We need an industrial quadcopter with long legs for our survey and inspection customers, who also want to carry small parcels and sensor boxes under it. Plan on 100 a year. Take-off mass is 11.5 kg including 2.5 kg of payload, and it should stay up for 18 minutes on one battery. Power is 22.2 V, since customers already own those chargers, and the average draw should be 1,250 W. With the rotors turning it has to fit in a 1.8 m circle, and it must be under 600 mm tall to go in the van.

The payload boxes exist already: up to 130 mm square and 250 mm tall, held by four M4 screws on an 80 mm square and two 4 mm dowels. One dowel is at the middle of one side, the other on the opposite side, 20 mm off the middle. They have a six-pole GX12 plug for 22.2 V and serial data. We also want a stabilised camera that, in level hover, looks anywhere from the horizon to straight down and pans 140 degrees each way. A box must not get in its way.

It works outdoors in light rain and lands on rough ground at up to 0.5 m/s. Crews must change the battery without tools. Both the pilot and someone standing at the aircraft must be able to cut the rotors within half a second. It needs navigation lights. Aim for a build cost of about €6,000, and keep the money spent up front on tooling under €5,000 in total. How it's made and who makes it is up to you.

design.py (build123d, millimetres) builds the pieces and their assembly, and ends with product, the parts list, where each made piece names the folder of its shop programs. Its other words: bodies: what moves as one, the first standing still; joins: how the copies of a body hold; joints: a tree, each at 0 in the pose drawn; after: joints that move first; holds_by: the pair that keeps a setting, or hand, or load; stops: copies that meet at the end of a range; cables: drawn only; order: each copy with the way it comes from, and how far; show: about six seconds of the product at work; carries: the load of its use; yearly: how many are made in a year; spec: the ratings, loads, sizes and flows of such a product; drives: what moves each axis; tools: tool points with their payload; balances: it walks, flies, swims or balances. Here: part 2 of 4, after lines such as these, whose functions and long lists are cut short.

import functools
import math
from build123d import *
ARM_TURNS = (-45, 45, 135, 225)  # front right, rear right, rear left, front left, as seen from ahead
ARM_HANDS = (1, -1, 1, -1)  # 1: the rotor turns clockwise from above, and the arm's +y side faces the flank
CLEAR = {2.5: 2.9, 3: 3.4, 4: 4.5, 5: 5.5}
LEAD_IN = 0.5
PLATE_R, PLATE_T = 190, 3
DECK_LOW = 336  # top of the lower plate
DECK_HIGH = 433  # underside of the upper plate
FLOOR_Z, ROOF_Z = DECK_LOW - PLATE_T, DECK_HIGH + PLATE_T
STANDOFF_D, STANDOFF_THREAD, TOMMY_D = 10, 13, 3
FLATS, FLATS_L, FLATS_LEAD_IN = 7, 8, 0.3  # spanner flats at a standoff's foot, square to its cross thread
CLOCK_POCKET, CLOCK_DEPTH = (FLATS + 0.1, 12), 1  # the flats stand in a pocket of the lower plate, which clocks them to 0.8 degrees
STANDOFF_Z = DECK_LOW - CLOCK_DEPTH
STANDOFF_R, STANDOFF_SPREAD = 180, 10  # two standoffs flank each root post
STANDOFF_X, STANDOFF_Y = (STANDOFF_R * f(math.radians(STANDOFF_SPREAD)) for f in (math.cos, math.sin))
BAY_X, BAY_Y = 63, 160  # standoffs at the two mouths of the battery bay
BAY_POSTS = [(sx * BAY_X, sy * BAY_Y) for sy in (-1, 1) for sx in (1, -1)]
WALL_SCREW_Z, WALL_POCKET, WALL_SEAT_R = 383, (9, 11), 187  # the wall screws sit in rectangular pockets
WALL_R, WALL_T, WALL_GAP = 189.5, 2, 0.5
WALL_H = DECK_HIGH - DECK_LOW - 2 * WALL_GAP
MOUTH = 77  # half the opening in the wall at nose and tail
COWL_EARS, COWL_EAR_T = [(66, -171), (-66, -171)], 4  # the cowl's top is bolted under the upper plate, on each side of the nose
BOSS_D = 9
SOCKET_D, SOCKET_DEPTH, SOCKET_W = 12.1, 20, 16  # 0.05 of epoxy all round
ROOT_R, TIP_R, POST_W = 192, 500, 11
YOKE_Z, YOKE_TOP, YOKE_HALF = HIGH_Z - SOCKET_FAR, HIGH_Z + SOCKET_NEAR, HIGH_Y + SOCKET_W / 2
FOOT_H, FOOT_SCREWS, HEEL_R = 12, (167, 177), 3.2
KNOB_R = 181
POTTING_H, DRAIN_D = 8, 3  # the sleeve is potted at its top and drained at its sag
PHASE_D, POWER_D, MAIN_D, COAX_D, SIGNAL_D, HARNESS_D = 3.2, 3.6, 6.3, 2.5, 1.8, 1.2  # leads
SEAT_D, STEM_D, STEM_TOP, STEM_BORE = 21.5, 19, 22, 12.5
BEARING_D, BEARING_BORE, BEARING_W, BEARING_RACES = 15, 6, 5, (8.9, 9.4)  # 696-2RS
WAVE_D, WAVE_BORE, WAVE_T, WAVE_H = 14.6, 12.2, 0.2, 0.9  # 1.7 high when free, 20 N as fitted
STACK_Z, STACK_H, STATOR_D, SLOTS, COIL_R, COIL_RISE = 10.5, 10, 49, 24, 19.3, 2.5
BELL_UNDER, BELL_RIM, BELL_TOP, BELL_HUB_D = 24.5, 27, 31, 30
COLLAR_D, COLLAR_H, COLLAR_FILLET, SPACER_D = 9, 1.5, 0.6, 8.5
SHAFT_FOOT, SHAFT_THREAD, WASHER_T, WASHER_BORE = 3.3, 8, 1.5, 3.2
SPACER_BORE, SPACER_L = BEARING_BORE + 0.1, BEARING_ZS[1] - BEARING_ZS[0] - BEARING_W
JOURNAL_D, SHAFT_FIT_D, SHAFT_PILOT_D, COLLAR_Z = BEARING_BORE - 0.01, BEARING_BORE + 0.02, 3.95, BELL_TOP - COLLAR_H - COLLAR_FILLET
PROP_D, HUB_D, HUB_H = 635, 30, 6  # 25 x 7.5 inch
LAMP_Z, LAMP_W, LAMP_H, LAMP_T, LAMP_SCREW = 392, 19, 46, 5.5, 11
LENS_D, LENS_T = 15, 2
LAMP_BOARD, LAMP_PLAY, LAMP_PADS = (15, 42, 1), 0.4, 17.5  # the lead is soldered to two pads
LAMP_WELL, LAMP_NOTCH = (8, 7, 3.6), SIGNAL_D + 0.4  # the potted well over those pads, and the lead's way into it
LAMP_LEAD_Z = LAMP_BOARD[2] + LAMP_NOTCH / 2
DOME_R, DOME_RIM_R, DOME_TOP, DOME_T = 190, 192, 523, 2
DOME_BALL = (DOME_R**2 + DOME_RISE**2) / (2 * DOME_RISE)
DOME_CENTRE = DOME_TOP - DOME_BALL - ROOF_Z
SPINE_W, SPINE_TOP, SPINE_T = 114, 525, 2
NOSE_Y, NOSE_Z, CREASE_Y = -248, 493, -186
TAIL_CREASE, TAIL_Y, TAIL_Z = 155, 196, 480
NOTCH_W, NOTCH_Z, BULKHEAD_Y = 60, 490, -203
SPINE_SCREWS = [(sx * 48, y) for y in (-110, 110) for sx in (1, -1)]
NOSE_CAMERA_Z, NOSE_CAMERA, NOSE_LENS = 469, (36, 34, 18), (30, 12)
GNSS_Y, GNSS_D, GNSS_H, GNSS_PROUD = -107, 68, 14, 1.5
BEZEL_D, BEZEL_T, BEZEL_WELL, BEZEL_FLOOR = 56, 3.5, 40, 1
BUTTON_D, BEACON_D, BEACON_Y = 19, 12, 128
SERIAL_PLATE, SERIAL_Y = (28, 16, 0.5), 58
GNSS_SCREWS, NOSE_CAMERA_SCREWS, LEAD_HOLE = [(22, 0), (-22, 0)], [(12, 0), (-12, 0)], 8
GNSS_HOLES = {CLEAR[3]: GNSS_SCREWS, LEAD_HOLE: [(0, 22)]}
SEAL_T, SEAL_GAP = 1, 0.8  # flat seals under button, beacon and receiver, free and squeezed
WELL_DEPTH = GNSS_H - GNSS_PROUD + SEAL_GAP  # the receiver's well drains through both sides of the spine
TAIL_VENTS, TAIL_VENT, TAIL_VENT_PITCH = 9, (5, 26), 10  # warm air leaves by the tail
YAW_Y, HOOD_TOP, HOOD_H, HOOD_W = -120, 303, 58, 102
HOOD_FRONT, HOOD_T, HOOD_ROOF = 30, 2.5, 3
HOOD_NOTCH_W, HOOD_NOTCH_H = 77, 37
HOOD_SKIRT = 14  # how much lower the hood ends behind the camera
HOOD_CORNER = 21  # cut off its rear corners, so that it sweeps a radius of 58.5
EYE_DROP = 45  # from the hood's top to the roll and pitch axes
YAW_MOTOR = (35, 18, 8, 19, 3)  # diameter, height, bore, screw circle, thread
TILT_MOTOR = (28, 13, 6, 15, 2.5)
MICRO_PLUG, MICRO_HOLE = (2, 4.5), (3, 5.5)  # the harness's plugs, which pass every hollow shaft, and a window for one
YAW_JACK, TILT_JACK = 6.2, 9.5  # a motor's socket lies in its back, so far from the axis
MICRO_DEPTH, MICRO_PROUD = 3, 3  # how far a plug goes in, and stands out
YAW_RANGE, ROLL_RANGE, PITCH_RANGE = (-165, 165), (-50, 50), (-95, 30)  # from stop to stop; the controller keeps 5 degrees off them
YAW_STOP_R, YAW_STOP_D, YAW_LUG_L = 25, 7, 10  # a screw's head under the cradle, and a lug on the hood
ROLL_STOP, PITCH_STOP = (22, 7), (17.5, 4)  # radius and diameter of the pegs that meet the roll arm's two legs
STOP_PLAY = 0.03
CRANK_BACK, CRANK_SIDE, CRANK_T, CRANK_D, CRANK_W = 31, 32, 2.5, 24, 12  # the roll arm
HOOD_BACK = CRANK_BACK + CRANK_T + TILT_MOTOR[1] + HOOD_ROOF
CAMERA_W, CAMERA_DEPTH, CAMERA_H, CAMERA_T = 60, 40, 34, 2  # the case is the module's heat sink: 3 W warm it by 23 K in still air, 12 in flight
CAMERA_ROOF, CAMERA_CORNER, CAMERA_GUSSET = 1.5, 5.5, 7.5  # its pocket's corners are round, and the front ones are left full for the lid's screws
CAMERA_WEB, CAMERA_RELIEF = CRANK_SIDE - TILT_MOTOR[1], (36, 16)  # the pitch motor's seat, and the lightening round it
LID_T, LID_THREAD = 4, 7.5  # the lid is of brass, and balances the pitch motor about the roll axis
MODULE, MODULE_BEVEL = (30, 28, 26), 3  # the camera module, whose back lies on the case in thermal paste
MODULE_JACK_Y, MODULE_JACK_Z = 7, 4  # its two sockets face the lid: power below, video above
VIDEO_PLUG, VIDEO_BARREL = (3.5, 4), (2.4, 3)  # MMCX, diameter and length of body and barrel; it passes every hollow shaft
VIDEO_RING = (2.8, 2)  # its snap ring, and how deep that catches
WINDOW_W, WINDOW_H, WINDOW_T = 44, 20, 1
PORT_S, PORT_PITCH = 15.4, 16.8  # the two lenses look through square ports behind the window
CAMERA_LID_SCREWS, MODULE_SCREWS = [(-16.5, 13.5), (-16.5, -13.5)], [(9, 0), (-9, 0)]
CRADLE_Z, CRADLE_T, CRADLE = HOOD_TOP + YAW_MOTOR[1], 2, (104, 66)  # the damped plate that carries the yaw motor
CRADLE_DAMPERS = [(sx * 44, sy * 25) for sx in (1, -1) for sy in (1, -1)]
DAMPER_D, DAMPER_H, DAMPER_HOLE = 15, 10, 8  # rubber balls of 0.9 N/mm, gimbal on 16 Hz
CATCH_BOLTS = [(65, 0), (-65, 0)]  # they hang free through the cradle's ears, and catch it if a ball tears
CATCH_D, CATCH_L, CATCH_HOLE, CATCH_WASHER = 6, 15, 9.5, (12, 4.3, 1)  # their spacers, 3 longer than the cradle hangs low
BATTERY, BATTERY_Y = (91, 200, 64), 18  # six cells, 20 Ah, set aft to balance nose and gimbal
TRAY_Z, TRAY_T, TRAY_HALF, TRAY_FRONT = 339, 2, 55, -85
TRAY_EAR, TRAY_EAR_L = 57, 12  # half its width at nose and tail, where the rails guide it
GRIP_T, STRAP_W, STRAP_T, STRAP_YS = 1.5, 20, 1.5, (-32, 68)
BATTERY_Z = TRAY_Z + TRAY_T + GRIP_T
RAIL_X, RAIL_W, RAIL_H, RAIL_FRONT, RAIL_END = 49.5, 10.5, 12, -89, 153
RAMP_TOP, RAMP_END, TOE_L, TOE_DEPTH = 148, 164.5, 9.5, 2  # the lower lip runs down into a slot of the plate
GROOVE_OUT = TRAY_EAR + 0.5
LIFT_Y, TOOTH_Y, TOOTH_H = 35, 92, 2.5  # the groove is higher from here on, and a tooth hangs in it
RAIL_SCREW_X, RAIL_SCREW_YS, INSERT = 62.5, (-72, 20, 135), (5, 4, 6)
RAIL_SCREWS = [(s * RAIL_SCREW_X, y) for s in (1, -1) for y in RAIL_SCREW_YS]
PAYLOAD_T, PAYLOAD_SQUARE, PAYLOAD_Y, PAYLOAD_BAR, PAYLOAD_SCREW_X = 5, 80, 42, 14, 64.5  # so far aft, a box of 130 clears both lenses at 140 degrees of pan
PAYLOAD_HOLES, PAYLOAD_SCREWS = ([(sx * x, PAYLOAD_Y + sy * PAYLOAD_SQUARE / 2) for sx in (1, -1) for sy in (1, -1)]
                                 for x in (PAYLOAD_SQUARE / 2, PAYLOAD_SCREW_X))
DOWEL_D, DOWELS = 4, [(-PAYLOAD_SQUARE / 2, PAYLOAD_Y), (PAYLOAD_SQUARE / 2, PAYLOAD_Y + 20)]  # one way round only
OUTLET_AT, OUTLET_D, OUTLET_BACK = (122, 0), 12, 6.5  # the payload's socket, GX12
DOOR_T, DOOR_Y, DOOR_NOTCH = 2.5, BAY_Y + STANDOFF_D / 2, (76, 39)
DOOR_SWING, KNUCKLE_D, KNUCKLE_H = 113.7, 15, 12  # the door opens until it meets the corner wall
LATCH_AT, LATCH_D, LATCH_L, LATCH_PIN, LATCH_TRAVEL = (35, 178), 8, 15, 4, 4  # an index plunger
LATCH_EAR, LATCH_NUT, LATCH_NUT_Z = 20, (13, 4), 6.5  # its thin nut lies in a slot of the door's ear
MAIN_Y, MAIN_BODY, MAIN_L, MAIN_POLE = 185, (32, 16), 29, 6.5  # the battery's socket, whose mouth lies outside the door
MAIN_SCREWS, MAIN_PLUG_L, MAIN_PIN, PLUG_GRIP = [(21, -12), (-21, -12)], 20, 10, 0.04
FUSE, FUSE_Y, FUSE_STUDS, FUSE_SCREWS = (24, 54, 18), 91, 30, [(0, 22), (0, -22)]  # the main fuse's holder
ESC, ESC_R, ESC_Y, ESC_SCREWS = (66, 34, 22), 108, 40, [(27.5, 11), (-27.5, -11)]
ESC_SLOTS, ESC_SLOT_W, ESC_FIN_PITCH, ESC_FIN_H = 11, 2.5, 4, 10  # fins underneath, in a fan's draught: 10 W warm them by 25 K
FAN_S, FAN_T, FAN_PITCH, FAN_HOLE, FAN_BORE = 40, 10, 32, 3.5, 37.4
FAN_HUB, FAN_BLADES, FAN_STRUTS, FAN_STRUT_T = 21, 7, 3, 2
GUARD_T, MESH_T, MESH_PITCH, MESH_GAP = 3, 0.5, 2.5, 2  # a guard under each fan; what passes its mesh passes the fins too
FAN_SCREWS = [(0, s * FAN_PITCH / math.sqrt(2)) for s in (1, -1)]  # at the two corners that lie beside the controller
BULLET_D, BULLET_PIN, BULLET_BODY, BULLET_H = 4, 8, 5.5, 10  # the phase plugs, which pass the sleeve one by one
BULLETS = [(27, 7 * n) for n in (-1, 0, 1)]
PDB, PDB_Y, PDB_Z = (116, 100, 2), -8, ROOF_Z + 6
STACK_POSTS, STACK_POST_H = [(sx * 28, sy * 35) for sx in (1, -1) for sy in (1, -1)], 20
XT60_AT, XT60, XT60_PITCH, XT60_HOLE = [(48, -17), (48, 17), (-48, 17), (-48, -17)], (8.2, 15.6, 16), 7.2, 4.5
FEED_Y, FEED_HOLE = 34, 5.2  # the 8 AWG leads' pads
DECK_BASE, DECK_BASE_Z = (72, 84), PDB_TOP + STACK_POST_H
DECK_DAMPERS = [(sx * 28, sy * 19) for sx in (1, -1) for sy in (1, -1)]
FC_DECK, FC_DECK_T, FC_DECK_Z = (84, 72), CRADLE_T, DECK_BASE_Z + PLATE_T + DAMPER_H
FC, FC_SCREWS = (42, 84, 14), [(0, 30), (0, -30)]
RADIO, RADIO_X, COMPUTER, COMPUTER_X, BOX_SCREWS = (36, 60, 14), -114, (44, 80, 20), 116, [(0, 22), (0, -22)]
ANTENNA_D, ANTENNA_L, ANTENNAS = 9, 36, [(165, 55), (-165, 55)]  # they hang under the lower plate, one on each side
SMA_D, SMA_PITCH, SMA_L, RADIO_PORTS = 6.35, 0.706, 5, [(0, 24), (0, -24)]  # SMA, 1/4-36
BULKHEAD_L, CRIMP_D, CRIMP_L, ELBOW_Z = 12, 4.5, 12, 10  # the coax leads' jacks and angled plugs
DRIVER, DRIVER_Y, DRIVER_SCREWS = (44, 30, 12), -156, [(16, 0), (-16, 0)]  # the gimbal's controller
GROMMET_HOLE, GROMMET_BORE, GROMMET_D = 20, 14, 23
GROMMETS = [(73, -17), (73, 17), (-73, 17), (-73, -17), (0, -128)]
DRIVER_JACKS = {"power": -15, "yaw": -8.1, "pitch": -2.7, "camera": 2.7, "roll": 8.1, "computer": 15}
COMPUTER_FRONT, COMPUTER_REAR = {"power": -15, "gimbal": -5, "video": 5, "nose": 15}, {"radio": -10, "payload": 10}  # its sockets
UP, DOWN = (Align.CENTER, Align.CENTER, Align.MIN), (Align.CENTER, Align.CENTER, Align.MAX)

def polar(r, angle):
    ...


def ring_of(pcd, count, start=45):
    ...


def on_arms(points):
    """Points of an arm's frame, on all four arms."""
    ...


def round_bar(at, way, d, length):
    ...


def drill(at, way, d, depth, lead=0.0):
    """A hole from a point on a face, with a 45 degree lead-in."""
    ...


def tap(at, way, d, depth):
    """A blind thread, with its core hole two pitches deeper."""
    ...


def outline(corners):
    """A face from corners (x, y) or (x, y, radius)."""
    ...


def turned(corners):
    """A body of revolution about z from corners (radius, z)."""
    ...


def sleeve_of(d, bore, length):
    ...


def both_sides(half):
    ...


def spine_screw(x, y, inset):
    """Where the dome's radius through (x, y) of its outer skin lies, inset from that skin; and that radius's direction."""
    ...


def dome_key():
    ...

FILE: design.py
def make_spine():
    """Origin on the body's axis, on the upper plate."""
    top, nose, tail, t = SPINE_TOP - ROOF_Z, NOSE_Z - ROOF_Z, TAIL_Z - ROOF_Z, SPINE_T
    drain = (-SPINE_W / 2, GNSS_Y, top - WELL_DEPTH + DRAIN_D / 2 - 0.3)
    cup = (GNSS_D / 2 + 0.5 + t, WELL_DEPTH + t)
    with BuildPart() as spine:
        extrude(Plane.YZ * outline([(NOSE_Y, DOME_T), (TAIL_Y, DOME_T), (TAIL_Y, tail), (TAIL_CREASE, top), (CREASE_Y, top), (NOSE_Y, nose)]),
                amount=SPINE_W / 2, both=True)
        fillet([e for e in spine.edges() if e.center().Z > DOME_T + 1], 1.5)
        with BuildPart(mode=Mode.SUBTRACT):
            extrude(Plane.YZ * outline([(NOSE_Y + t, DOME_T + t), (TAIL_Y - t, DOME_T + t), (TAIL_Y - t, tail - 0.8), (TAIL_CREASE - 0.9, top - t),
                                        (CREASE_Y + 0.5, top - t), (NOSE_Y + t, nose - 1.2)]),
                    amount=SPINE_W / 2 - t, both=True)
            with Locations((0, BULKHEAD_Y + 3, 0)):
                Box(NOTCH_W + 2 * t, 60, NOTCH_Z - ROOF_Z + t, align=(Align.CENTER, Align.MAX, Align.MIN), mode=Mode.SUBTRACT)
            with Locations((0, GNSS_Y, top)):
                Cylinder(*cup, align=DOWN, mode=Mode.SUBTRACT)
            add(round_bar(drain, (1, 0, 0), DRAIN_D + 3, SPINE_W), mode=Mode.SUBTRACT)
            for x, y in SPINE_SCREWS:
                add(round_bar(*spine_screw(x, y, 2), BOSS_D, 40), mode=Mode.SUBTRACT)
        with BuildPart(mode=Mode.SUBTRACT):
            with Locations((0, 0, DOME_CENTRE)):
                Sphere(DOME_BALL, rotation=(0, 90, 0))
            with Locations((0, GNSS_Y, top)):  # the well's closed floor dips into the dome's hatch
                Cylinder(*cup, align=DOWN, mode=Mode.SUBTRACT)
        with Locations((0, BULKHEAD_Y, 0)):
            Box(NOTCH_W, 60, NOTCH_Z - ROOF_Z, align=(Align.CENTER, Align.MAX, Align.MIN), mode=Mode.SUBTRACT)
        drill((0, GNSS_Y, top), (0, 0, -1), GNSS_D + 1, WELL_DEPTH, LEAD_IN)
        for s in (1, -1):
            drill((s * drain[0], *drain[1:]), (s, 0, 0), DRAIN_D, (SPINE_W - GNSS_D) / 2 + 2)
        with BuildSketch(Plane.XZ.offset(-TAIL_Y)):
            with Locations((0, tail / 2)), GridLocations(TAIL_VENT_PITCH, 1, TAIL_VENTS, 1):
                SlotOverall(*TAIL_VENT[::-1], rotation=90)
        extrude(amount=t, mode=Mode.SUBTRACT)
        drill((0, 0, top), (0, 0, -1), BUTTON_D + 0.6, 5)
        drill((0, BEACON_Y, top), (0, 0, -1), BEACON_D + 0.6, 5)
        for d, places in GNSS_HOLES.items():
            for x, y in places:
                drill((x, GNSS_Y + y, top), (0, 0, -1), d, WELL_DEPTH + t)
        for (x, z), d in zip([*NOSE_CAMERA_SCREWS, (0, 0)], (CLEAR[3], CLEAR[3], LEAD_HOLE)):
            drill((x, BULKHEAD_Y, NOSE_CAMERA_Z - ROOF_Z + z), (0, 1, 0), d, 4)
        for x, y in SPINE_SCREWS:
            drill(*spine_screw(x, y, 1), 2.3, 10.5)
    return spine.part


def make_bezel():
    floor = BEZEL_WELL / 2 - 3
    with BuildPart() as bezel:
        add(turned([(BUTTON_D / 2 + 0.1, 0), (BEZEL_D / 2, 0), (BEZEL_D / 2, 1), (BEZEL_D / 2 - 3, BEZEL_T), (BEZEL_WELL / 2 + 2, BEZEL_T),
                    (floor, BEZEL_FLOOR), (BUTTON_D / 2 + 0.1, BEZEL_FLOOR)]))
    return bezel.part


def make_serial_plate():
    with BuildPart() as plate:
        with BuildSketch():
            RectangleRounded(*SERIAL_PLATE[:2], 1.5)
        extrude(amount=SERIAL_PLATE[2])
    return plate.part


def make_receiver_gasket():
    with BuildPart() as gasket:
        with BuildSketch():
            Circle(GNSS_D / 2 - 2)
            pierce(GNSS_HOLES)
        extrude(amount=SEAL_T)
    return gasket.part


# ---------------------------------------------------------------- inside the rotor motors

def make_motor_shaft():
    journal, fit, seat = JOURNAL_D / 2, SHAFT_FIT_D / 2, COLLAR_Z
    pilot, top = SHAFT_PILOT_D / 2, BELL_TOP + HUB_H
    with BuildPart() as shaft:
        add(turned([(0, SHAFT_FOOT), (journal - 0.3, SHAFT_FOOT), (journal, SHAFT_FOOT + 0.3), (journal, STEM_TOP + 0.2), (fit, STEM_TOP + 0.5),
                    (fit, seat), (COLLAR_D / 2, seat), (COLLAR_D / 2, seat + COLLAR_H), (pilot, seat + COLLAR_H, COLLAR_FILLET), (pilot, top - 0.4),
                    (pilot - 0.4, top), (0, top)]))
        tap((0, 0, SHAFT_FOOT), (0, 0, 1), 3, SHAFT_THREAD)
    return shaft.part


def make_bearing_spacer():
    return sleeve_of(SPACER_D, SPACER_BORE, SPACER_L)


def make_end_washer():
    return sleeve_of(SPACER_D, WASHER_BORE, WASHER_T)


def make_bearing_inner():
    return sleeve_of(BEARING_RACES[0], BEARING_BORE, BEARING_W)


def make_bearing_outer():
    return sleeve_of(BEARING_D, BEARING_RACES[1], BEARING_W)


def make_wave_washer():
    wave = (WAVE_H - WAVE_T) / 2
    rims = [Edge.make_spline([(*polar(d / 2, a), wave + polar(wave, 3 * a)[0]) for a in range(0, 360, 10)], periodic=True) for d in (WAVE_BORE, WAVE_D)]
    with BuildPart() as washer:
        extrude(Face.make_surface_from_curves(*rims), amount=WAVE_T, dir=(0, 0, 1))
    return washer.part


def make_stator_core():
    with BuildPart() as core:
        with BuildSketch(Plane.XY.offset(STACK_Z)):
            Circle(STATOR_D / 2)
            Circle(STATOR_D / 2 - 1, mode=Mode.SUBTRACT)
            with PolarLocations(STATOR_D / 2, SLOTS, 180 / SLOTS):
                Rectangle(4, 1.4, mode=Mode.SUBTRACT)
            with PolarLocations(COIL_R, SLOTS):
                Rectangle(9, 2)
            Circle(15)
            Circle(STEM_D / 2, mode=Mode.SUBTRACT)
        extrude(amount=STACK_H)
    return core.part


def make_winding():
    low, high = STACK_Z - COIL_RISE, STACK_Z + STACK_H + COIL_RISE
    with BuildPart() as winding:
        with BuildSketch(Plane.XY.offset(low)):
            with PolarLocations(0, SLOTS):
                add(outline([(15.3, -1.7), (23.2, -2.7), (23.2, 2.7), (15.3, 1.7)]))
        extrude(amount=high - low)
        with Locations((0, 0, low)):
            add(sleeve_of(33, 30.2, COIL_RISE - 0.5))  # the links between the coils
        with Locations((0, 0, STACK_Z)), PolarLocations(COIL_R, SLOTS):
            Box(9, 2, STACK_H, align=UP, mode=Mode.SUBTRACT)
    return winding.part


# ---------------------------------------------------------------- lamps

def lamp_seat():
    """The room in a lamp's back for its board and its lead."""
    w, h, t = LAMP_BOARD
    with BuildPart() as seat:
        Box(w + 2 * LAMP_PLAY, h + 2 * LAMP_PLAY, t, align=UP)
        with Locations((0, h / 2 + LAMP_PLAY)):
            Box(*LAMP_WELL, align=(Align.CENTER, Align.MAX, Align.MIN))
        with Locations((0, LAMP_H / 2)):
            Box(LAMP_NOTCH, LAMP_H / 2 - LAMP_PADS, LAMP_WELL[2], align=(Align.CENTER, Align.MAX, Align.MIN))
    return seat.part


def make_lamp_housing():
    """z points away from the post, y up."""
    w, _, t = LAMP_BOARD
    with BuildPart() as housing:
        with BuildSketch():
            RectangleRounded(LAMP_W, LAMP_H, 3)
        extrude(amount=LAMP_T)
        fillet(housing.edges().group_by(Axis.Z)[-1], 1.5)
        add(lamp_seat(), mode=Mode.SUBTRACT)
        Box(w, LENS_D + 2, t + 1.5, align=UP, mode=Mode.SUBTRACT)
        drill((0, 0, LAMP_T), (0, 0, -1), LENS_D + 0.7, LENS_T)
        drill((0, 0, 0), (0, 0, 1), LENS_D - 2.5, LAMP_T)
        for s in (1, -1):
            drill((0, s * LAMP_SCREW, 0), (0, 0, 1), CLEAR[2.5], LAMP_T)
    return housing.part


def make_lamp_board():
    with BuildPart() as board:
        with BuildSketch():
            RectangleRounded(*LAMP_BOARD[:2], 1)
            with Locations((0, LAMP_SCREW), (0, -LAMP_SCREW)):
                Circle(2.7 / 2, mode=Mode.SUBTRACT)
        extrude(amount=LAMP_BOARD[2])
    return board.part


def make_lamp_potting():
    """Sealant round the board's rim, over its pads and round its lead."""
    with BuildPart() as potting:
        add(lamp_seat())
        with BuildSketch():
            RectangleRounded(*LAMP_BOARD[:2], 1)
        extrude(amount=LAMP_BOARD[2], mode=Mode.SUBTRACT)
        drill((0, LAMP_PADS, LAMP_LEAD_Z), (0, 1, 0), SIGNAL_D, LAMP_H)
    return potting.part


def make_lamp_lens():
    with BuildPart() as lens:
        Cylinder(LENS_D / 2, LENS_T, align=UP)
    return lens.part


# ---------------------------------------------------------------- centre frame

def shifted(points, x=0, y=0):
    return [(u + x, v + y) for u, v in points]


def arm_frame(k):
    return Rot(0, 0, ARM_TURNS[k])


ESC_AT = [arm_frame(k) * Pos(ESC_R, hand * ESC_Y, DECK_LOW) for k, hand in enumerate(ARM_HANDS)]
ARM_POSTS = on_arms([(STANDOFF_X, STANDOFF_Y), (STANDOFF_X, -STANDOFF_Y)])
POST_TURNS = [Rot(0, 0, turn + s * STANDOFF_SPREAD) for turn in ARM_TURNS for s in (1, -1)]
ARM_SEATS, BAY_SEATS = [turn * Pos(STANDOFF_R, 0) for turn in POST_TURNS], [Pos(x, y) * Rot(0, 0, 90) for x, y in BAY_POSTS[:2]]
FEET = on_arms([(r, 0) for r in FOOT_SCREWS])
ESC_HOLES, FAN_HOLES, FAN_BORES = ([tuple((at * Pos(x, y)).position)[:2] for at in ESC_AT for x, y in points]
                                   for points in (ESC_SCREWS, FAN_SCREWS, [(0, 0)]))
BOX_HOLES = shifted(BOX_SCREWS, x=RADIO_X) + shifted(BOX_SCREWS, x=COMPUTER_X) + shifted(FUSE_SCREWS, MAIN_POLE, FUSE_Y)
LOWER_HOLES = {CLEAR[4]: ARM_POSTS + BAY_POSTS + FEET + RAIL_SCREWS + PAYLOAD_SCREWS + shifted(CATCH_BOLTS, y=YAW_Y),
               CLEAR[3]: ESC_HOLES + FAN_HOLES + shifted(DRIVER_SCREWS, y=DRIVER_Y), DAMPER_HOLE: shifted(CRADLE_DAMPERS, y=YAW_Y),
               FAN_BORE: FAN_BORES, LATCH_PIN + 0.2: [LATCH_AT], OUTLET_D + 0.2: [OUTLET_AT], SMA_D + 0.15: ANTENNAS}
UPPER_HOLES = {CLEAR[5]: on_arms([(KNOB_R, 0)]), CLEAR[4]: ARM_POSTS + BAY_POSTS + STACK_POSTS + [dome_key()],
               CLEAR[3]: BOX_HOLES + shifted(MAIN_SCREWS, y=MAIN_Y) + COWL_EARS}


def pierce(holes):
    """Round holes in the sketch: {diameter: places}."""
    for d, places in holes.items():
        with Locations(*places):
            Circle(d / 2, mode=Mode.SUBTRACT)


def make_lower_plate():
    with BuildPart() as plate:
        with BuildSketch():
            Circle(PLATE_R)
            with PolarLocations(ROOT_R - POST_W / 2 - HEEL_R - 0.3 + 10, 4, 45):
                RectangleRounded(20, SOCKET_W + 0.4, 3.5, mode=Mode.SUBTRACT)
            with Locations(*[(x, y) for x in (-24, 24) for y in (-10, 105)]):
                RectangleRounded(34, 64, 8, mode=Mode.SUBTRACT)  # air to the battery
            with Locations((158, 0), (-158, 0)):
                RectangleRounded(26, 70, 8, mode=Mode.SUBTRACT)  # the fans' air leaves here too
            with PolarLocations(128, 4, 45):
                RectangleRounded(46, 22, 8, mode=Mode.SUBTRACT)
            with Locations(*[(s * (RAIL_X + GROOVE_OUT) / 2, RAMP_END - TOE_L / 2) for s in (1, -1)]):
                RectangleRounded(GROOVE_OUT - RAIL_X + 1.4, TOE_L + 1.4, 1.6, mode=Mode.SUBTRACT)  # for the rails' toes
            pierce({**LOWER_HOLES, GROMMET_HOLE: [(0, YAW_Y)]})
        extrude(amount=PLATE_T)
        with BuildSketch(Plane.XY.offset(PLATE_T)):
            with Locations(*ARM_SEATS, *BAY_SEATS):
                RectangleRounded(*CLOCK_POCKET, 2)
        extrude(amount=-CLOCK_DEPTH, mode=Mode.SUBTRACT)
    return plate.part


def make_upper_plate():
    with BuildPart() as plate:
        with BuildSketch():
            Circle(PLATE_R)
            with Locations((0, -80)):
                RectangleRounded(70, 56, 10, mode=Mode.SUBTRACT)
            with Locations((-24, FUSE_Y)):
                RectangleRounded(30, 56, 10, mode=Mode.SUBTRACT)
            with PolarLocations(116, 4, 45):
                RectangleRounded(56, 44, 10, mode=Mode.SUBTRACT)
            RectangleRounded(80, 44, 10, mode=Mode.SUBTRACT)
            with Locations((160, 0), (-160, 0)):
                RectangleRounded(28, 90, 10, mode=Mode.SUBTRACT)
            with Locations((46, -133), (-46, -133), (48, 136), (-48, 136)):
                RectangleRounded(34, 22, 10, mode=Mode.SUBTRACT)
            with Locations((0, MAIN_Y - MAIN_L - 17)):
                RectangleRounded(32, 26, 6, mode=Mode.SUBTRACT)  # the battery leads rise here
            pierce({**UPPER_HOLES, GROMMET_HOLE: GROMMETS})
        extrude(amount=PLATE_T)
    return plate.part


def standoff(length):
    r = STANDOFF_D / 2
    with BuildPart() as post_:
        add(turned([(0, 0), (r - 0.4, 0), (r, 0.4), (r, length - 0.4), (r - 0.4, length), (0, length)]))
        tap((0, 0, 0), (0, 0, 1), 4, STANDOFF_THREAD)
        tap((0, 0, length), (0, 0, -1), 4, STANDOFF_THREAD)
    return post_.part


def clocked_standoff(top):
    """It carries a cover on a cross thread along x; only the end with the flats goes into the lower plate."""
    half = FLATS / 2
    flat = [(half - FLATS_LEAD_IN, 0), (STANDOFF_D, 0), (STANDOFF_D, FLATS_L), (half, FLATS_L), (half, FLATS_LEAD_IN)]
    with BuildPart() as post_:
        add(standoff(top - STANDOFF_Z))
        for s in (1, -1):
            extrude(Plane.XZ * outline([(s * x, z) for x, z in flat]), amount=STANDOFF_D, both=True, mode=Mode.SUBTRACT)
        drill((-STANDOFF_D, 0, WALL_SCREW_Z - STANDOFF_Z), (1, 0, 0), 3, 2 * STANDOFF_D)
    return post_.part


def make_arm_standoff():
    return clocked_standoff(YOKE_Z)


def make_bay_standoff():
    return clocked_standoff(DECK_HIGH)


def make_door_standoff():
    """Alike at both ends and at any angle; a tommy bar holds it while its screws are tightened."""
    length = DECK_HIGH - DECK_LOW
    with BuildPart() as post_:
        add(standoff(length))
        drill((-STANDOFF_D, 0, length / 2), (1, 0, 0), TOMMY_D, 2 * STANDOFF_D)
    return post_.part


def make_payload_plate():
    """A ladder that takes the payload's four screws and two dowels, on screws of its own through the lower plate."""
    with BuildPart() as plate:
        with BuildSketch() as ladder:
            with Locations((0, PAYLOAD_Y)):
                with GridLocations(1, PAYLOAD_SQUARE, 1, 2):
                    SlotCenterToCenter(2 * PAYLOAD_SCREW_X, PAYLOAD_BAR)
                with GridLocations(PAYLOAD_SQUARE, 1, 2, 1):
                    Rectangle(PAYLOAD_BAR, PAYLOAD_SQUARE)
            fillet([v for v in ladder.vertices() if abs(v.X) < PAYLOAD_SCREW_X - 1 and abs(v.Y - PAYLOAD_Y) < PAYLOAD_SQUARE / 2], 6)
            pierce({4: PAYLOAD_SCREWS + PAYLOAD_HOLES})
            pierce({DOWEL_D: DOWELS})
        extrude(amount=PAYLOAD_T)
    return plate.part


@functools.cache
def make_tray_rail():
    """The right rail, with its origin under its grooved face.

    Drawn out without a hand under it, the tray tips, and its ears rise and catch on the tooth; carried level, they pass under it."""
    floor, stop, groove = TRAY_Z - DECK_LOW, TRAY_FRONT - 0.2, GROOVE_OUT - RAIL_X
    tight = floor + TRAY_T + 0.6
    free, bosses = tight + TOOTH_H, [(RAIL_SCREW_X - RAIL_X, y) for y in RAIL_SCREW_YS]
    with BuildPart() as rail:
        with BuildSketch():
            with Locations((0, RAIL_FRONT)):
                Rectangle(RAIL_W, RAIL_END - RAIL_FRONT, align=(Align.MIN, Align.MIN))
            with Locations(*bosses):
                Circle(INSERT[0])
        extrude(amount=RAIL_H)
        lip = [(RAIL_END, 0), (RAMP_END - TOE_L, 0), (RAMP_END - TOE_L, -TOE_DEPTH), (RAMP_END, -TOE_DEPTH), (RAMP_END, floor), (RAIL_END, floor)]
        extrude(Plane.YZ * outline(lip), amount=groove, dir=(1, 0, 0))
        way = [(stop, floor), (RAMP_TOP, floor), (RAMP_END, -0.5), (RAMP_END, RAIL_H), (RAIL_END, RAIL_H - 1.5), (RAIL_END - 15, free),
               (LIFT_Y + 15, free), (LIFT_Y, tight), (stop, tight)]
        extrude(Plane.YZ * outline(way), amount=groove, dir=(1, 0, 0), mode=Mode.SUBTRACT)
        tooth = [(TOOTH_Y, free), (TOOTH_Y, tight), (TOOTH_Y + 5, tight), (TOOTH_Y + 15, free)]
        extrude(Plane.YZ.offset(groove) * outline(tooth), amount=TRAY_EAR - TRAY_HALF, dir=(-1, 0, 0))
        for x, y in bosses:
            drill((x, y, 0), (0, 0, 1), INSERT[0], INSERT[2] + 1.5)
    return rail.part


def make_tray_rail_left():
    with BuildPart() as rail:
        add(make_tray_rail())
        mirror(about=Plane.YZ, mode=Mode.REPLACE)
    return rail.part


def make_battery_tray():
    """Its nose stops at the grooves' ends, and the door shuts on its handle."""
    ear, handle = TRAY_FRONT + TRAY_EAR_L, DOOR_Y - 0.2
    half = [(TRAY_FRONT, TRAY_EAR, 5), (ear, TRAY_EAR), (ear, TRAY_HALF - 2, 1.6), (ear + 6, TRAY_HALF - 2, 3), (ear + 14, TRAY_HALF, 6),
            (TOOTH_Y - 12, TRAY_HALF, 6), (TOOTH_Y - 2, TRAY_EAR, 6), (RAIL_END - 15, TRAY_EAR, 6), (handle, 28, 8)]
    with BuildPart() as tray:
        with BuildSketch():
            add(outline([(c[1], c[0], *c[2:]) for c in both_sides(half)]))
            with Locations(*[(s * (BATTERY[0] + STRAP_T) / 2, y) for s in (1, -1) for y in STRAP_YS]):
                SlotOverall(STRAP_W + 5, 3.4, rotation=90, mode=Mode.SUBTRACT)
            with Locations((0, handle - 17)):
                SlotOverall(44, 18, mode=Mode.SUBTRACT)
            with Locations((0, BATTERY_Y)):
                RectangleRounded(56, 56, 8, mode=Mode.SUBTRACT)
        extrude(amount=TRAY_T)
    return tray.part


def make_grip_pad():
    with BuildPart() as pad:
        with BuildSketch():
            RectangleRounded(BATTERY[0] - 7, BATTERY[1] - 10, 6)
            RectangleRounded(58, 58, 8, mode=Mode.SUBTRACT)
        extrude(amount=GRIP_T)
    return pad.part

def make_battery_door():
    """It turns on the left rear standoff and shuts on the right one; origin on the body's axis, on the lower plate."""
    top, (x, y) = WALL_GAP + WALL_H, LATCH_AT
    with BuildPart() as door:
        with BuildSketch(Plane.XZ.offset(-DOOR_Y)):
            with Locations((0, WALL_GAP + WALL_H / 2)):
                RectangleRounded(2 * MOUTH - 1, WALL_H, 3)
            with Locations((-BAY_X, 0.1)):
                Rectangle(STANDOFF_D, 1, align=(Align.CENTER, Align.MIN))  # the foot that it turns on
            with Locations((0, top)):
                RectangleRounded(DOOR_NOTCH[0], 2 * DOOR_NOTCH[1], 8, mode=Mode.SUBTRACT)
            with Locations((0, 35)), GridLocations(12, 1, 8, 1):
                SlotOverall(30, 5, rotation=90, mode=Mode.SUBTRACT)
        extrude(amount=-DOOR_T)
        with BuildSketch(Plane.XY.offset(WALL_GAP)):
            add(outline([(-x, DOOR_Y), (BAY_X, DOOR_Y), (x, y - 3), (10 - x, y - 3)]))  # a rib takes the tray's push
        extrude(amount=TRAY_Z + TRAY_T - DECK_LOW)
        with BuildSketch(Plane.XY.offset(WALL_GAP)):
            with Locations(LATCH_AT):
                Circle(LATCH_EAR / 2)
                Rectangle(LATCH_EAR, y - DOOR_Y, align=(Align.CENTER, Align.MAX))
        extrude(amount=LATCH_L)
        drill((x, y, 0), (0, 0, 1), LATCH_D + 0.2, LATCH_L + 1)
        with BuildSketch(Plane.XY.offset(LATCH_NUT_Z + LATCH_NUT[1])):
            with Locations(LATCH_AT):
                RegularPolygon(LATCH_NUT[0] / 2 + 0.2, 6, major_radius=False, rotation=90)
                Rectangle(LATCH_NUT[0] + 0.4, LATCH_EAR, align=(Align.CENTER, Align.MIN))
        extrude(amount=-LATCH_NUT[1] - 0.5, mode=Mode.SUBTRACT)
        for z in (RAIL_H + 1, top - KNUCKLE_H):
            add(round_bar((-BAY_X, BAY_Y, z), (0, 0, 1), KNUCKLE_D - 0.2, KNUCKLE_H))
        drill((-BAY_X, BAY_Y, 0), (0, 0, 1), STANDOFF_D + 0.4, top)
    return door.part


def make_deck_base():
    with BuildPart() as base:
        with BuildSketch():
            RectangleRounded(*DECK_BASE, 6)
            RectangleRounded(32, 32, 6, mode=Mode.SUBTRACT)
            with GridLocations(1, DECK_BASE[1], 1, 2):
                RectangleRounded(40, 32, 6, mode=Mode.SUBTRACT)
            pierce({CLEAR[4]: STACK_POSTS, DAMPER_HOLE: DECK_DAMPERS})
        extrude(amount=PLATE_T)
    return base.part


def make_controller_deck():
    with BuildPart() as deck:
        with BuildSketch():
            RectangleRounded(*FC_DECK, 8)
            RectangleRounded(28, 40, 6, mode=Mode.SUBTRACT)
            pierce({DAMPER_HOLE: DECK_DAMPERS, CLEAR[3]: FC_SCREWS})
        extrude(amount=FC_DECK_T)
    return deck.part


def make_power_board():
    with BuildPart() as board:
        with BuildSketch():
            with Locations((0, PDB_Y)):
                RectangleRounded(*PDB[:2], 4)
            pierce({4.3: STACK_POSTS, XT60_HOLE: [(x, y + s * XT60_PITCH / 2) for x, y in XT60_AT for s in (1, -1)],
                    FEED_HOLE: [(MAIN_POLE, FEED_Y), (-MAIN_POLE, FEED_Y)]})
        extrude(amount=PDB[2])
    return board.part


# ---------------------------------------------------------------- gimbal; the origin is where its three axes cross

def make_gimbal_cradle():
    with BuildPart() as cradle:
        with BuildSketch() as plan:
            RectangleRounded(*CRADLE, 8)
            SlotCenterToCenter(2 * CATCH_BOLTS[0][0], 2 * CATCH_HOLE)
            fillet([v for v in plan.vertices() if abs(v.X) < CRADLE[0] / 2 + 1 and abs(v.Y) < CATCH_HOLE + 1], 4)
            with Locations((31, 0), (-31, 0)):
                RectangleRounded(18, 28, 5, mode=Mode.SUBTRACT)
            SlotCenterToCenter(2 * YAW_JACK, MICRO_HOLE[1], mode=Mode.SUBTRACT)
            pierce({DAMPER_HOLE: CRADLE_DAMPERS, CATCH_HOLE: CATCH_BOLTS, CLEAR[4]: [(0, -YAW_STOP_R)], CLEAR[3]: ring_of(YAW_MOTOR[3], 4),
                    YAW_MOTOR[2] + 2: [(0, 0)]})
        extrude(amount=CRADLE_T)
    return cradle.part


def stop_pegs(stop, angles):
    """The two pegs that a leg of the roll arm meets when it has turned by these angles from the first axis."""
    r, d = stop
    beside = math.degrees(math.asin((CRANK_W / 2 + d / 2 + STOP_PLAY) / r))
    return [polar(r, angle + math.copysign(beside, angle)) for angle in angles]


def hood_plan(wall, back, corner):
    w, y = HOOD_W / 2 - wall, HOOD_BACK - back
    return outline([(-w, wall - HOOD_FRONT), (w, wall - HOOD_FRONT), (w, y - corner), (w - corner, y), (corner - w, y), (-w, y - corner)])


def make_gimbal_hood():
    low, roof, back = EYE_DROP - HOOD_H, EYE_DROP - HOOD_ROOF, HOOD_BACK - HOOD_ROOF
    lug = 2 * (polar(YAW_STOP_R, 180 - YAW_RANGE[1])[1] - YAW_STOP_D / 2 - STOP_PLAY)
    with BuildPart() as hood:
        side = outline([(-HOOD_FRONT, low), (HOOD_BACK, low - HOOD_SKIRT), (HOOD_BACK, EYE_DROP), (-HOOD_FRONT, EYE_DROP)])
        extrude(Plane.YZ * side, amount=HOOD_W / 2, both=True)
        extrude(hood_plan(0, 0, HOOD_CORNER), amount=HOOD_H, both=True, mode=Mode.INTERSECT)
        fillet([e for e in hood.edges() if e.center().Z > low + 1], 2)
        extrude(Pos(0, 0, roof) * hood_plan(HOOD_T, HOOD_ROOF, HOOD_CORNER - 2), amount=-HOOD_H - HOOD_SKIRT, mode=Mode.SUBTRACT)
        with Locations((0, -HOOD_FRONT, low - 1)):
            Box(HOOD_NOTCH_W, 2 * HOOD_T, HOOD_NOTCH_H + 1, align=(Align.CENTER, Align.MIN, Align.MIN), mode=Mode.SUBTRACT)
        with BuildSketch(Plane.XZ.offset(-YAW_STOP_R)):
            top = EYE_DROP + YAW_MOTOR[1] - 1.5
            add(outline([(-lug, EYE_DROP), (lug, EYE_DROP), (lug / 2, top - 4), (lug / 2, top), (-lug / 2, top), (-lug / 2, top - 4)]))
        extrude(amount=YAW_LUG_L / 2, both=True)
        for x, z in stop_pegs(ROLL_STOP, ROLL_RANGE):
            add(round_bar((x, back, z), (0, -1, 0), ROLL_STOP[1], back - CRANK_BACK + 0.5))
        for x, y in ring_of(YAW_MOTOR[3], 4):
            drill((x, y, roof), (0, 0, 1), CLEAR[3], HOOD_ROOF, 1.66)
        drill((0, 0, roof), (0, 0, 1), YAW_MOTOR[2], HOOD_ROOF)
        with BuildSketch(Plane.XZ.offset(-back)):
            with Locations(*ring_of(TILT_MOTOR[3], 4)):
                Circle(CLEAR[2.5] / 2)
            Circle(TILT_MOTOR[2] / 2)
            with Locations((TILT_JACK, 0)):
                RectangleRounded(*MICRO_HOLE, 1)
            with Locations((0, roof - 2.5)):
                SlotOverall(10, 4.6)  # the harness's way
        extrude(amount=-HOOD_ROOF, mode=Mode.SUBTRACT)
    return hood.part


def make_roll_arm():
    x, y = CRANK_SIDE + CRANK_T, CRANK_BACK + CRANK_T
    with BuildPart() as arm:
        extrude(outline([(0, CRANK_BACK), (CRANK_SIDE, CRANK_BACK, CRANK_T), (CRANK_SIDE, 0), (x, 0), (x, y, 2 * CRANK_T), (0, y)]),
                amount=CRANK_W / 2, both=True)
        for face in (Plane((0, CRANK_BACK, 0), x_dir=(1, 0, 0), z_dir=(0, 1, 0)), Plane.YZ.offset(CRANK_SIDE)):
            add(round_bar(face.origin, face.z_dir, CRANK_D, CRANK_T))
            drill(face.origin, face.z_dir, TILT_MOTOR[2], CRANK_T)
            for at in ring_of(TILT_MOTOR[3], 4):
                drill(face.from_local_coords(at), face.z_dir, CLEAR[2.5], CRANK_T)
        with BuildSketch(Plane.YZ.offset(CRANK_SIDE)):
            with Locations((TILT_JACK, 0)):
                RectangleRounded(*MICRO_HOLE, 1)
        extrude(amount=CRANK_T, mode=Mode.SUBTRACT)
    return arm.part


def camera_pocket():
    """The case's inside, with x fore and aft and y up."""
    y, z = CAMERA_DEPTH / 2 - CAMERA_T, CAMERA_H / 2 - CAMERA_ROOF
    return outline(both_sides([(*corner, CAMERA_CORNER) for corner in ((y, z), (CAMERA_GUSSET - y, z), (-y, z - CAMERA_GUSSET))]))


def make_camera_case():
    t, mouth = CAMERA_T, Plane.YZ.offset(LID_T - CAMERA_W / 2)
    with BuildPart() as case:
        with BuildSketch(mouth):
            RectangleRounded(CAMERA_DEPTH, CAMERA_H, 4)
        extrude(amount=CAMERA_W - LID_T)
        extrude(mouth * camera_pocket(), amount=CAMERA_WEB - t - mouth.origin.X, mode=Mode.SUBTRACT)
        with BuildSketch(Plane.YZ.offset(CAMERA_WEB)):
            Circle(TILT_MOTOR[0] / 2 + 0.7)
            RectangleRounded(*CAMERA_RELIEF, 3.5)
        extrude(amount=TILT_MOTOR[1], mode=Mode.SUBTRACT)
        for y, z in stop_pegs(PITCH_STOP, PITCH_RANGE):
            add(round_bar((CAMERA_W / 2, y, z), (1, 0, 0), PITCH_STOP[1], CRANK_SIDE + CRANK_T - CAMERA_W / 2))
        drill((CAMERA_WEB, 0, 0), (-1, 0, 0), TILT_MOTOR[2], t)
        for y, z in ring_of(TILT_MOTOR[3], 4):
            drill((CAMERA_WEB, y, z), (-1, 0, 0), CLEAR[2.5], t)
        for y, z in CAMERA_LID_SCREWS:
            tap((mouth.origin.X, y, z), (1, 0, 0), 2.5, LID_THREAD)
        for x, z in MODULE_SCREWS:
            drill((x, CAMERA_DEPTH / 2, z), (0, -1, 0), CLEAR[2.5], t)
        with BuildSketch(Plane.XZ.offset(CAMERA_DEPTH / 2)):
            RectangleRounded(WINDOW_W + 0.8, WINDOW_H + 0.8, 2)
        extrude(amount=-WINDOW_T, mode=Mode.SUBTRACT)
        with BuildSketch(Plane.XZ.offset(CAMERA_DEPTH / 2)):
            with GridLocations(PORT_PITCH, 1, 2, 1):
                RectangleRounded(PORT_S, PORT_S, 2)
        extrude(amount=-t - 1, mode=Mode.SUBTRACT)
    return case.part


def make_camera_lid():
    """Flat, with x fore and aft and z toward the case."""
    with BuildPart() as lid:
        with BuildSketch():
            RectangleRounded(CAMERA_DEPTH, CAMERA_H, 4)
            pierce({CLEAR[2.5]: CAMERA_LID_SCREWS})
        extrude(amount=LID_T)
    return lid.part


def make_camera_window():
    with BuildPart() as window:
        with BuildSketch():
            RectangleRounded(WINDOW_W, WINDOW_H, 2)
        extrude(amount=WINDOW_T)
    return window.part


# ---------------------------------------------------------------- bought units

def tapped_under(points, d=3, depth=6):
    for x, y in points:
        drill((x, y, 0), (0, 0, 1), d, depth)


def gimbal_split(size):
    return 0.55 * size[1] if size is YAW_MOTOR else 0.48 * size[1]


def make_gimbal_stator(size, jack):
    d, h, bore, pcd, thread = size
    with BuildPart() as stator:
        add(turned([(bore / 2, 0), (d / 2 - 1, 0), (d / 2, 1), (d / 2, gimbal_split(size)), (bore / 2 + 1.5, gimbal_split(size)),
                    (bore / 2 + 1.5, h - 2), (bore / 2, h - 2)]))
        tapped_under(ring_of(pcd, 4), thread, 2 * thread)
        extrude(Pos(jack, 0) * keyed(*MICRO_PLUG, 0.5), amount=MICRO_DEPTH, mode=Mode.SUBTRACT)
    return stator.part


def make_gimbal_rotor(size):
    d, h, bore, pcd, thread = size
    low = gimbal_split(size) + 0.3
    with BuildPart() as rotor:
        add(turned([(bore / 2 + 1.53, low), (d / 2, low), (d / 2, h - 0.6), (d / 2 - 0.6, h), (bore / 2, h), (bore / 2, h - 2),
                    (bore / 2 + 1.53, h - 2)]))
        for x, y in ring_of(pcd, 4):
            drill((x, y, h), (0, 0, -1), thread, 2 * thread)
    return rotor.part


def video_socket(mouth):
    """An MMCX socket, with the groove for its plug's snap ring."""
    r, depth, (ring, z) = VIDEO_BARREL[0] / 2, VIDEO_BARREL[1], VIDEO_RING
    add(mouth * turned([(0, 0), (r + 0.3, 0), (r, 0.5), (r, z - 0.3), (ring / 2 + 0.02, z), (ring / 2 + 0.02, z + 0.6), (r, z + 0.6), (r, depth), (0, depth)]),
        mode=Mode.SUBTRACT)


def module_jack(side):
    """The mouth of the module's lower (-1) or upper (1) socket, with z into it."""
    return Plane((-MODULE[0] / 2, MODULE_JACK_Y, side * MODULE_JACK_Z), x_dir=(0, 0, 1), z_dir=(1, 0, 0)).location


def make_camera_module():
    back, (w, depth, h) = CAMERA_DEPTH / 2 - CAMERA_T, MODULE
    with BuildPart() as module:
        with Locations((0, back, 0)):
            Box(w, depth, h, align=(Align.CENTER, Align.MAX, Align.CENTER))
        chamfer(module.edges().filter_by(Axis.X).group_by(Axis.Y)[-1], MODULE_BEVEL)
        for x in (7.8, -7.8):
            add(round_bar((x, back - depth, 0), (0, -1, 0), 14, 7.5))
            drill((x, back - depth - 7.5, 0), (0, 1, 0), 9, 1.5, 1.2)
        for x, z in MODULE_SCREWS:
            drill((x, back, z), (0, -1, 0), 2.5, 5)
        extrude(module_jack(-1) * keyed(*MICRO_PLUG, 0.5), amount=MICRO_DEPTH, mode=Mode.SUBTRACT)
        video_socket(module_jack(1))
    return module.part


def make_nose_camera():
    (w, h, depth), (d, length) = NOSE_CAMERA, NOSE_LENS
    with BuildPart() as camera:
        with BuildSketch():
            RectangleRounded(w, h, 3)
        extrude(amount=depth)
        add(turned([(0, depth), (d / 2 - 3, depth), (d / 2 - 3, depth + 4), (d / 2, depth + 5), (d / 2, depth + length),
                    (d / 2 - 2.5, depth + length), (d / 2 - 6, depth + length - 3), (d / 2 - 9, depth + length - 3), (3, depth + length - 1.5),
                    (0, depth + length - 1.2)]))
        tapped_under(NOSE_CAMERA_SCREWS)
    return camera.part


def make_satellite_receiver():
    with BuildPart() as puck:
        Cylinder(GNSS_D / 2, GNSS_H, align=UP)
        fillet(puck.edges().group_by(Axis.Z)[-1], GNSS_PROUD)
        tapped_under(GNSS_SCREWS)
    return puck.part


def make_arming_button():
    r = BUTTON_D / 2
    with BuildPart() as button:
        add(turned([(0, -18), (r - 1, -18), (r - 1, -11), (r, -11), (r, 0), (r + 1.5, 0), (r + 1.5, 1.2), (r + 0.7, 2), (r - 2.1, 2), (r - 2.1, 1.4),
                    (r - 2.4, 1.4), (r - 2.4, 2.3), (0, 2.6)]))
    return button.part


def make_beacon():
    r = BEACON_D / 2
    with BuildPart() as beacon:
        add(turned([(0, -12), (r, -12), (r, 0), (r + 1.5, 0), (r + 1.5, 3.5, 2.5), (0, 3.5)]))
    return beacon.part


def panel_nut(d):
    with BuildPart() as nut:
        with BuildSketch():
            RegularPolygon(d / 2 + 1.5, 6, major_radius=False)
            Circle(d / 2, mode=Mode.SUBTRACT)
        extrude(amount=-3)
    return nut.part


def cased_unit(size, screws, fins=0, jacks=(), land=0):
    """A boxed unit: tapped holes underneath, fins on top between two lands, and plain sockets (x, y, along x?) in its sides."""
    w, l, h = size
    with BuildPart() as unit:
        with BuildSketch():
            RectangleRounded(w, l, 3)
        extrude(amount=h)
        if fins:
            with Locations((0, 0, h)), (GridLocations(1, l / (fins + 1), 1, fins) if w > l else GridLocations(w / (fins + 1), 1, fins, 1)):
                Box(*((w - 2 * land, 2) if w > l else (2, l - 2 * land)), 4, align=DOWN, mode=Mode.SUBTRACT)
        for x, y, sideways in jacks:
            with Locations((x, y, h / 2)):
                Box(*((1, 8) if sideways else (8, 1)), 4, mode=Mode.SUBTRACT)
        tapped_under(screws)
    return unit.part


def make_speed_controller():
    with BuildPart() as controller:
        add(cased_unit(ESC, ESC_SCREWS))
        with GridLocations(ESC_FIN_PITCH, 1, ESC_SLOTS, 1):
            Box(ESC_SLOT_W, ESC[1], ESC_FIN_H, align=UP, mode=Mode.SUBTRACT)
        for x, y in BULLETS:
            drill((x, y, ESC[2]), (0, 0, -1), BULLET_D, BULLET_PIN + 0.5)
    return controller.part


def make_fan_frame():
    """Its outlet is z = 0, and its lead leaves at -y."""
    with BuildPart() as frame:
        with BuildSketch():
            RectangleRounded(FAN_S, FAN_S, 3.4)
            Circle(FAN_BORE / 2, mode=Mode.SUBTRACT)
            with GridLocations(FAN_PITCH, FAN_PITCH, 2, 2):
                Circle(FAN_HOLE / 2, mode=Mode.SUBTRACT)
        extrude(amount=FAN_T)
        with BuildSketch():
            Circle(FAN_HUB / 2)
            with PolarLocations(0, FAN_STRUTS, -90):
                Rectangle(FAN_BORE / 2 + 0.5, 3.8, align=(Align.MIN, Align.CENTER))
        extrude(amount=FAN_STRUT_T)
    return frame.part


def make_fan_rotor():
    low, high = FAN_STRUT_T + 0.4, FAN_T - 0.5
    with BuildPart() as rotor:
        with Locations((0, 0, (low + high) / 2)):
            with PolarLocations(FAN_HUB / 2 - 2, FAN_BLADES):
                Box(FAN_BORE / 2, 9, 0.8, rotation=(40, 0, 0), align=(Align.MIN, Align.CENTER, Align.CENTER))
            Cylinder(FAN_BORE / 2 - 0.6, high - low, mode=Mode.INTERSECT)
            Cylinder(FAN_HUB / 2, high - low)
    return rotor.part


def make_fan_guard():
    """z = 0 lies on the fan's inlet; the frame keeps the mesh off the rotor."""
    wires = round(FAN_BORE / MESH_PITCH) - 1
    with BuildPart() as guard:
        with BuildSketch():
            RectangleRounded(FAN_S, FAN_S, 3.4)
            Circle(FAN_BORE / 2, mode=Mode.SUBTRACT)
            with GridLocations(FAN_PITCH, FAN_PITCH, 2, 2):
                Circle(FAN_HOLE / 2, mode=Mode.SUBTRACT)
        extrude(amount=GUARD_T)
        with BuildSketch(Plane.XY.offset(GUARD_T)):
            with PolarLocations(0, 2, angular_range=180), GridLocations(MESH_PITCH, 1, wires, 1):
                Rectangle(MESH_PITCH - MESH_GAP, FAN_S)
            Circle(FAN_BORE / 2 + 0.5, mode=Mode.INTERSECT)
        extrude(amount=-MESH_T)
    return guard.part


def make_phase_plug():
    pin = (BULLET_D + PLUG_GRIP) / 2
    with BuildPart() as plug:
        add(turned([(0, -BULLET_PIN), (pin, -BULLET_PIN, 1), (pin, 0), (BULLET_BODY / 2, 0), (BULLET_BODY / 2, BULLET_H, 0.8), (0, BULLET_H)]))
    return plug.part


def make_main_fuse():
    w, l, h = FUSE
    with BuildPart() as holder:
        with BuildSketch():
            RectangleRounded(w, l, 3)
        extrude(amount=h - 6)
        with BuildSketch():
            RectangleRounded(w - 4, l - 8, 4)
        extrude(amount=h)
        tapped_under(FUSE_SCREWS)
    return holder.part


def make_flight_controller():
    sides = [(s * FC[0] / 2, y, True) for s in (1, -1) for y in (-20, -10, 0, 20)]
    ends = [(x, s * FC[1] / 2, False) for s in (1, -1) for x in (-14, 0, 14)]
    return cased_unit(FC, FC_SCREWS, 0, sides + ends)


def make_companion_computer():
    sockets = [(x, s * COMPUTER[1] / 2, False) for s, jacks in ((-1, COMPUTER_FRONT), (1, COMPUTER_REAR)) for name, x in jacks.items() if name != "video"]
    with BuildPart() as computer:
        add(cased_unit(COMPUTER, BOX_SCREWS, 9, sockets))
        video_socket(Pos(-COMPUTER_X, 0, -ROOF_Z) * VIDEO_JACK)
    return computer.part


def make_gimbal_controller():
    power, *harness, computer = DRIVER_JACKS.values()
    with BuildPart() as controller:
        add(cased_unit(DRIVER, DRIVER_SCREWS, 0, [(x, DRIVER[1] / 2, False) for x in (power, computer)]))
        with Locations(*[(x, DRIVER[1] / 2, DRIVER[2] / 2) for x in harness]):
            Box(MICRO_PLUG[1], 1, MICRO_PLUG[0], mode=Mode.SUBTRACT)
    return controller.part


def make_radio():
    with BuildPart() as radio:
        add(cased_unit(RADIO, BOX_SCREWS, 7, [(10, s * RADIO[1] / 2, False) for s in (1, -1)] + [(RADIO[0] / 2, y, True) for y in (0, -10)], 12))
        for x, y in RADIO_PORTS:
            add(round_bar((x, y, RADIO[2]), (0, 0, 1), SMA_D, SMA_L))
    return radio.part


def make_antenna():
    r = ANTENNA_D / 2
    with BuildPart() as antenna:
        add(turned([(SMA_D / 2, 0), (r, 0), (r, 10), (r - 1, 14), (r - 1.5, ANTENNA_L, 2), (0, ANTENNA_L), (0, SMA_L), (SMA_D / 2, SMA_L)]))
    return antenna.part


def make_antenna_jack():
    """z = 0 is its flange's face, and its thread points to +z."""
    with BuildPart() as jack:
        with BuildSketch():
            RegularPolygon(4.75, 6, major_radius=False)
        extrude(amount=-2)
        Cylinder(SMA_D / 2, BULKHEAD_L, align=UP)
        Cylinder(CRIMP_D / 2, CRIMP_L, align=DOWN)
    return jack.part


def make_coax_plug():
    """Its lead leaves along +x."""
    with BuildPart() as plug:
        with BuildSketch():
            RegularPolygon(4, 6, major_radius=False)
        extrude(amount=ELBOW_Z - 3)
        with Locations((0, 0, ELBOW_Z)):
            Box(5.5, 5.5, 6)
        add(round_bar((0, 0, ELBOW_Z), (1, 0, 0), CRIMP_D, CRIMP_L))
        drill((0, 0, 0), (0, 0, 1), SMA_D, SMA_L)
    return plug.part


def make_payload_socket():
    """z = 0 is its flange's face, and its thread points to +z."""
    r = OUTLET_D / 2
    with BuildPart() as socket:
        add(turned([(0, -OUTLET_BACK), (r, -OUTLET_BACK), (r, -2), (r + 1.5, -2), (r + 1.5, 0), (r, 0), (r, 9.1), (r - 0.4, 9.5), (0, 9.5)]))
        for x, y in ring_of(5.4, 5, -90) + [(0, 0)]:
            drill((x, y, 9.5), (0, 0, -1), 1.1, 6)
        drill((0, 4.4, 9.5), (0, 0, -1), 1.6, 6)  # the plug's key
    return socket.part


def make_battery():
    w, l, h = BATTERY
    with BuildPart() as battery:
        Box(w, l, h, align=UP)
        fillet(battery.edges(), 4)
    return battery.part


def make_battery_strap():
    """Round the battery and under the tray; origin under the tray."""
    half, top, t = BATTERY[0] / 2, BATTERY_Z + BATTERY[2] - TRAY_Z, STRAP_T
    inside = outline([(-half, 0), (half, 0), (half, top, 4), (-half, top, 4)])
    loop = outline([(-half - t, -t, t), (half + t, -t, t), (half + t, top + t, 4 + t), (-half - t, top + t, 4 + t)]) - inside
    with BuildPart() as strap:
        extrude(Plane.XZ * loop, amount=STRAP_W / 2, both=True)
    return strap.part


def keyed(w, l, cut=2):
    """A plug's section, with two corners cut so that it goes in one way only."""
    return outline([(-w / 2, -l / 2), (w / 2, -l / 2), (w / 2, l / 2 - cut), (w / 2 - cut, l / 2), (cut - w / 2, l / 2), (-w / 2, l / 2 - cut)])


def make_battery_socket():
    """Origin under the upper plate, at the mouth, which looks aft."""
    w, h = MAIN_BODY
    mouth = Plane.XZ * Pos(0, -h / 2)
    with BuildPart() as socket:
        with BuildSketch(mouth):
            RectangleRounded(w, h, 3)
        extrude(amount=MAIN_L)
        with BuildSketch():
            with Locations((0, MAIN_SCREWS[0][1])):
                SlotCenterToCenter(2 * MAIN_SCREWS[0][0], 9)
        extrude(amount=-7)
        extrude(mouth * keyed(w - 4, h - 4), amount=MAIN_PIN, mode=Mode.SUBTRACT)
        for x, y in MAIN_SCREWS:
            drill((x, y, 0), (0, 0, -1), 3, 6)
    return socket.part


def make_battery_plug():
    w, h = MAIN_BODY
    mouth = Plane.XZ * Pos(0, -h / 2)
    with BuildPart() as plug:
        with BuildSketch(mouth):
            RectangleRounded(w, h - 1, 3)
        extrude(amount=-MAIN_PLUG_L)
        extrude(mouth * keyed(w - 4 + PLUG_GRIP, h - 4 + PLUG_GRIP), amount=MAIN_PIN)
    return plug.part


def make_xt60_socket():
    w, l, h = XT60
    with BuildPart() as socket:
        extrude(keyed(w, l), amount=h)
        extrude(Pos(0, 0, h - 8) * keyed(w - 1.6, l - 1.6), amount=8, mode=Mode.SUBTRACT)
        for s in (1, -1):
            add(round_bar((0, s * XT60_PITCH / 2, 0), (0, 0, -1), XT60_HOLE - 0.2, 4))
    return socket.part


def make_xt60_plug():
    w, l = XT60[:2]
    with BuildPart() as plug:
        extrude(keyed(w, l), amount=8)
        extrude(keyed(w - 1.6 + PLUG_GRIP, l - 1.6 + PLUG_GRIP), amount=-8)
    return plug.part


def make_micro_plug():
    """z = 0 is the mouth of its socket, and its lead leaves toward -z."""
    section = keyed(MICRO_PLUG[0] + PLUG_GRIP, MICRO_PLUG[1] + PLUG_GRIP, 0.5)
    with BuildPart() as plug:
        extrude(Pos(0, 0, -MICRO_PROUD) * section, amount=MICRO_PROUD + MICRO_DEPTH)
    return plug.part


def make_video_plug():
    """z = 0 is the mouth of its socket, and its lead leaves toward -z; its split snap ring is a bead on the barrel."""
    (d, length), r, depth, (ring, z) = VIDEO_PLUG, VIDEO_BARREL[0] / 2 - 0.02, VIDEO_BARREL[1], VIDEO_RING
    with BuildPart() as plug:
        add(turned([(0, -length), (d / 2, -length, 0.5), (d / 2, 0), (r, 0), (r, z - 0.3), (ring / 2, z), (r, z + 0.6), (r, depth - 0.2),
                    (r - 0.2, depth), (r - 0.3, depth), (r - 0.3, 0), (0, 0)]))
        with PolarLocations(0, 2, angular_range=180):
            Box(d, 0.6, depth, align=UP, mode=Mode.SUBTRACT)
        Cylinder(0.2, depth, align=UP)
    return plug.part


def make_grommet():
    with BuildPart() as grommet:
        r, bore, rim = GROMMET_HOLE / 2, GROMMET_BORE / 2, GROMMET_D / 2
        add(turned([(bore, -2, 0.6), (rim, -2, 0.8), (rim, 0), (r, 0), (r, PLATE_T), (rim, PLATE_T), (rim, PLATE_T + 2, 0.8),
                    (bore, PLATE_T + 2, 0.6)]))
    return grommet.part


def make_cable_bush():
    r = TILT_MOTOR[2] / 2
    with BuildPart() as bush:
        add(turned([(r - 0.8, -CRANK_T), (r + 0.15, -CRANK_T), (r + 0.15, 0), (r + 1, 0), (r + 1, 0.8), (r - 0.8, 0.8, 0.6)]))
    return bush.part


def make_damper_rubber():
    """A hollow ball with a neck for each plate; z = 0 is the face of the thin plate, which floats."""
    neck, bore, lip, low, high = DAMPER_HOLE / 2 + 0.1, DAMPER_HOLE / 2 - 1.5, DAMPER_HOLE / 2 + 1.2, -CRADLE_T, DAMPER_H + PLATE_T
    with BuildPart() as rubber:
        with BuildSketch(Plane.XZ):
            with Locations((0, DAMPER_H / 2)):
                Circle(DAMPER_D / 2)
            with Locations((bore, 0)):
                Rectangle(DAMPER_D, DAMPER_H, align=(Align.MIN, Align.MIN), mode=Mode.INTERSECT)
            add(outline([(bore, low - 2), (neck - 0.3, low - 2), (lip, low - 0.8), (lip, low), (neck, low), (neck, high), (lip, high),
                         (lip, high + 0.8), (neck - 0.3, high + 2), (bore, high + 2)]))
            with Locations((0, DAMPER_H / 2)):
                Ellipse(DAMPER_D / 2 - 1.2, DAMPER_H / 2 - 1.2, mode=Mode.SUBTRACT)
        revolve(axis=Axis.Z)
    return rubber.part


def make_stack_post():
    with BuildPart() as post_:
        with BuildSketch():
            RegularPolygon(3.5, 6, major_radius=False)
            Circle(2, mode=Mode.SUBTRACT)
        extrude(amount=STACK_POST_H)
    return post_.part


def make_star_knob():
    with BuildPart() as knob:
        with BuildSketch(Plane.XY.offset(8)) as star:
            Circle(12.5)
            with PolarLocations(14, 7):
                Circle(3.75, mode=Mode.SUBTRACT)
            fillet(star.vertices(), 1.5)
        extrude(amount=8)
        with Locations((0, 0, -6.5)):
            Sphere(22.5, mode=Mode.INTERSECT)
        Cylinder(6, 8, align=UP)
        Cylinder(2.5, 16, align=DOWN)
    return knob.part
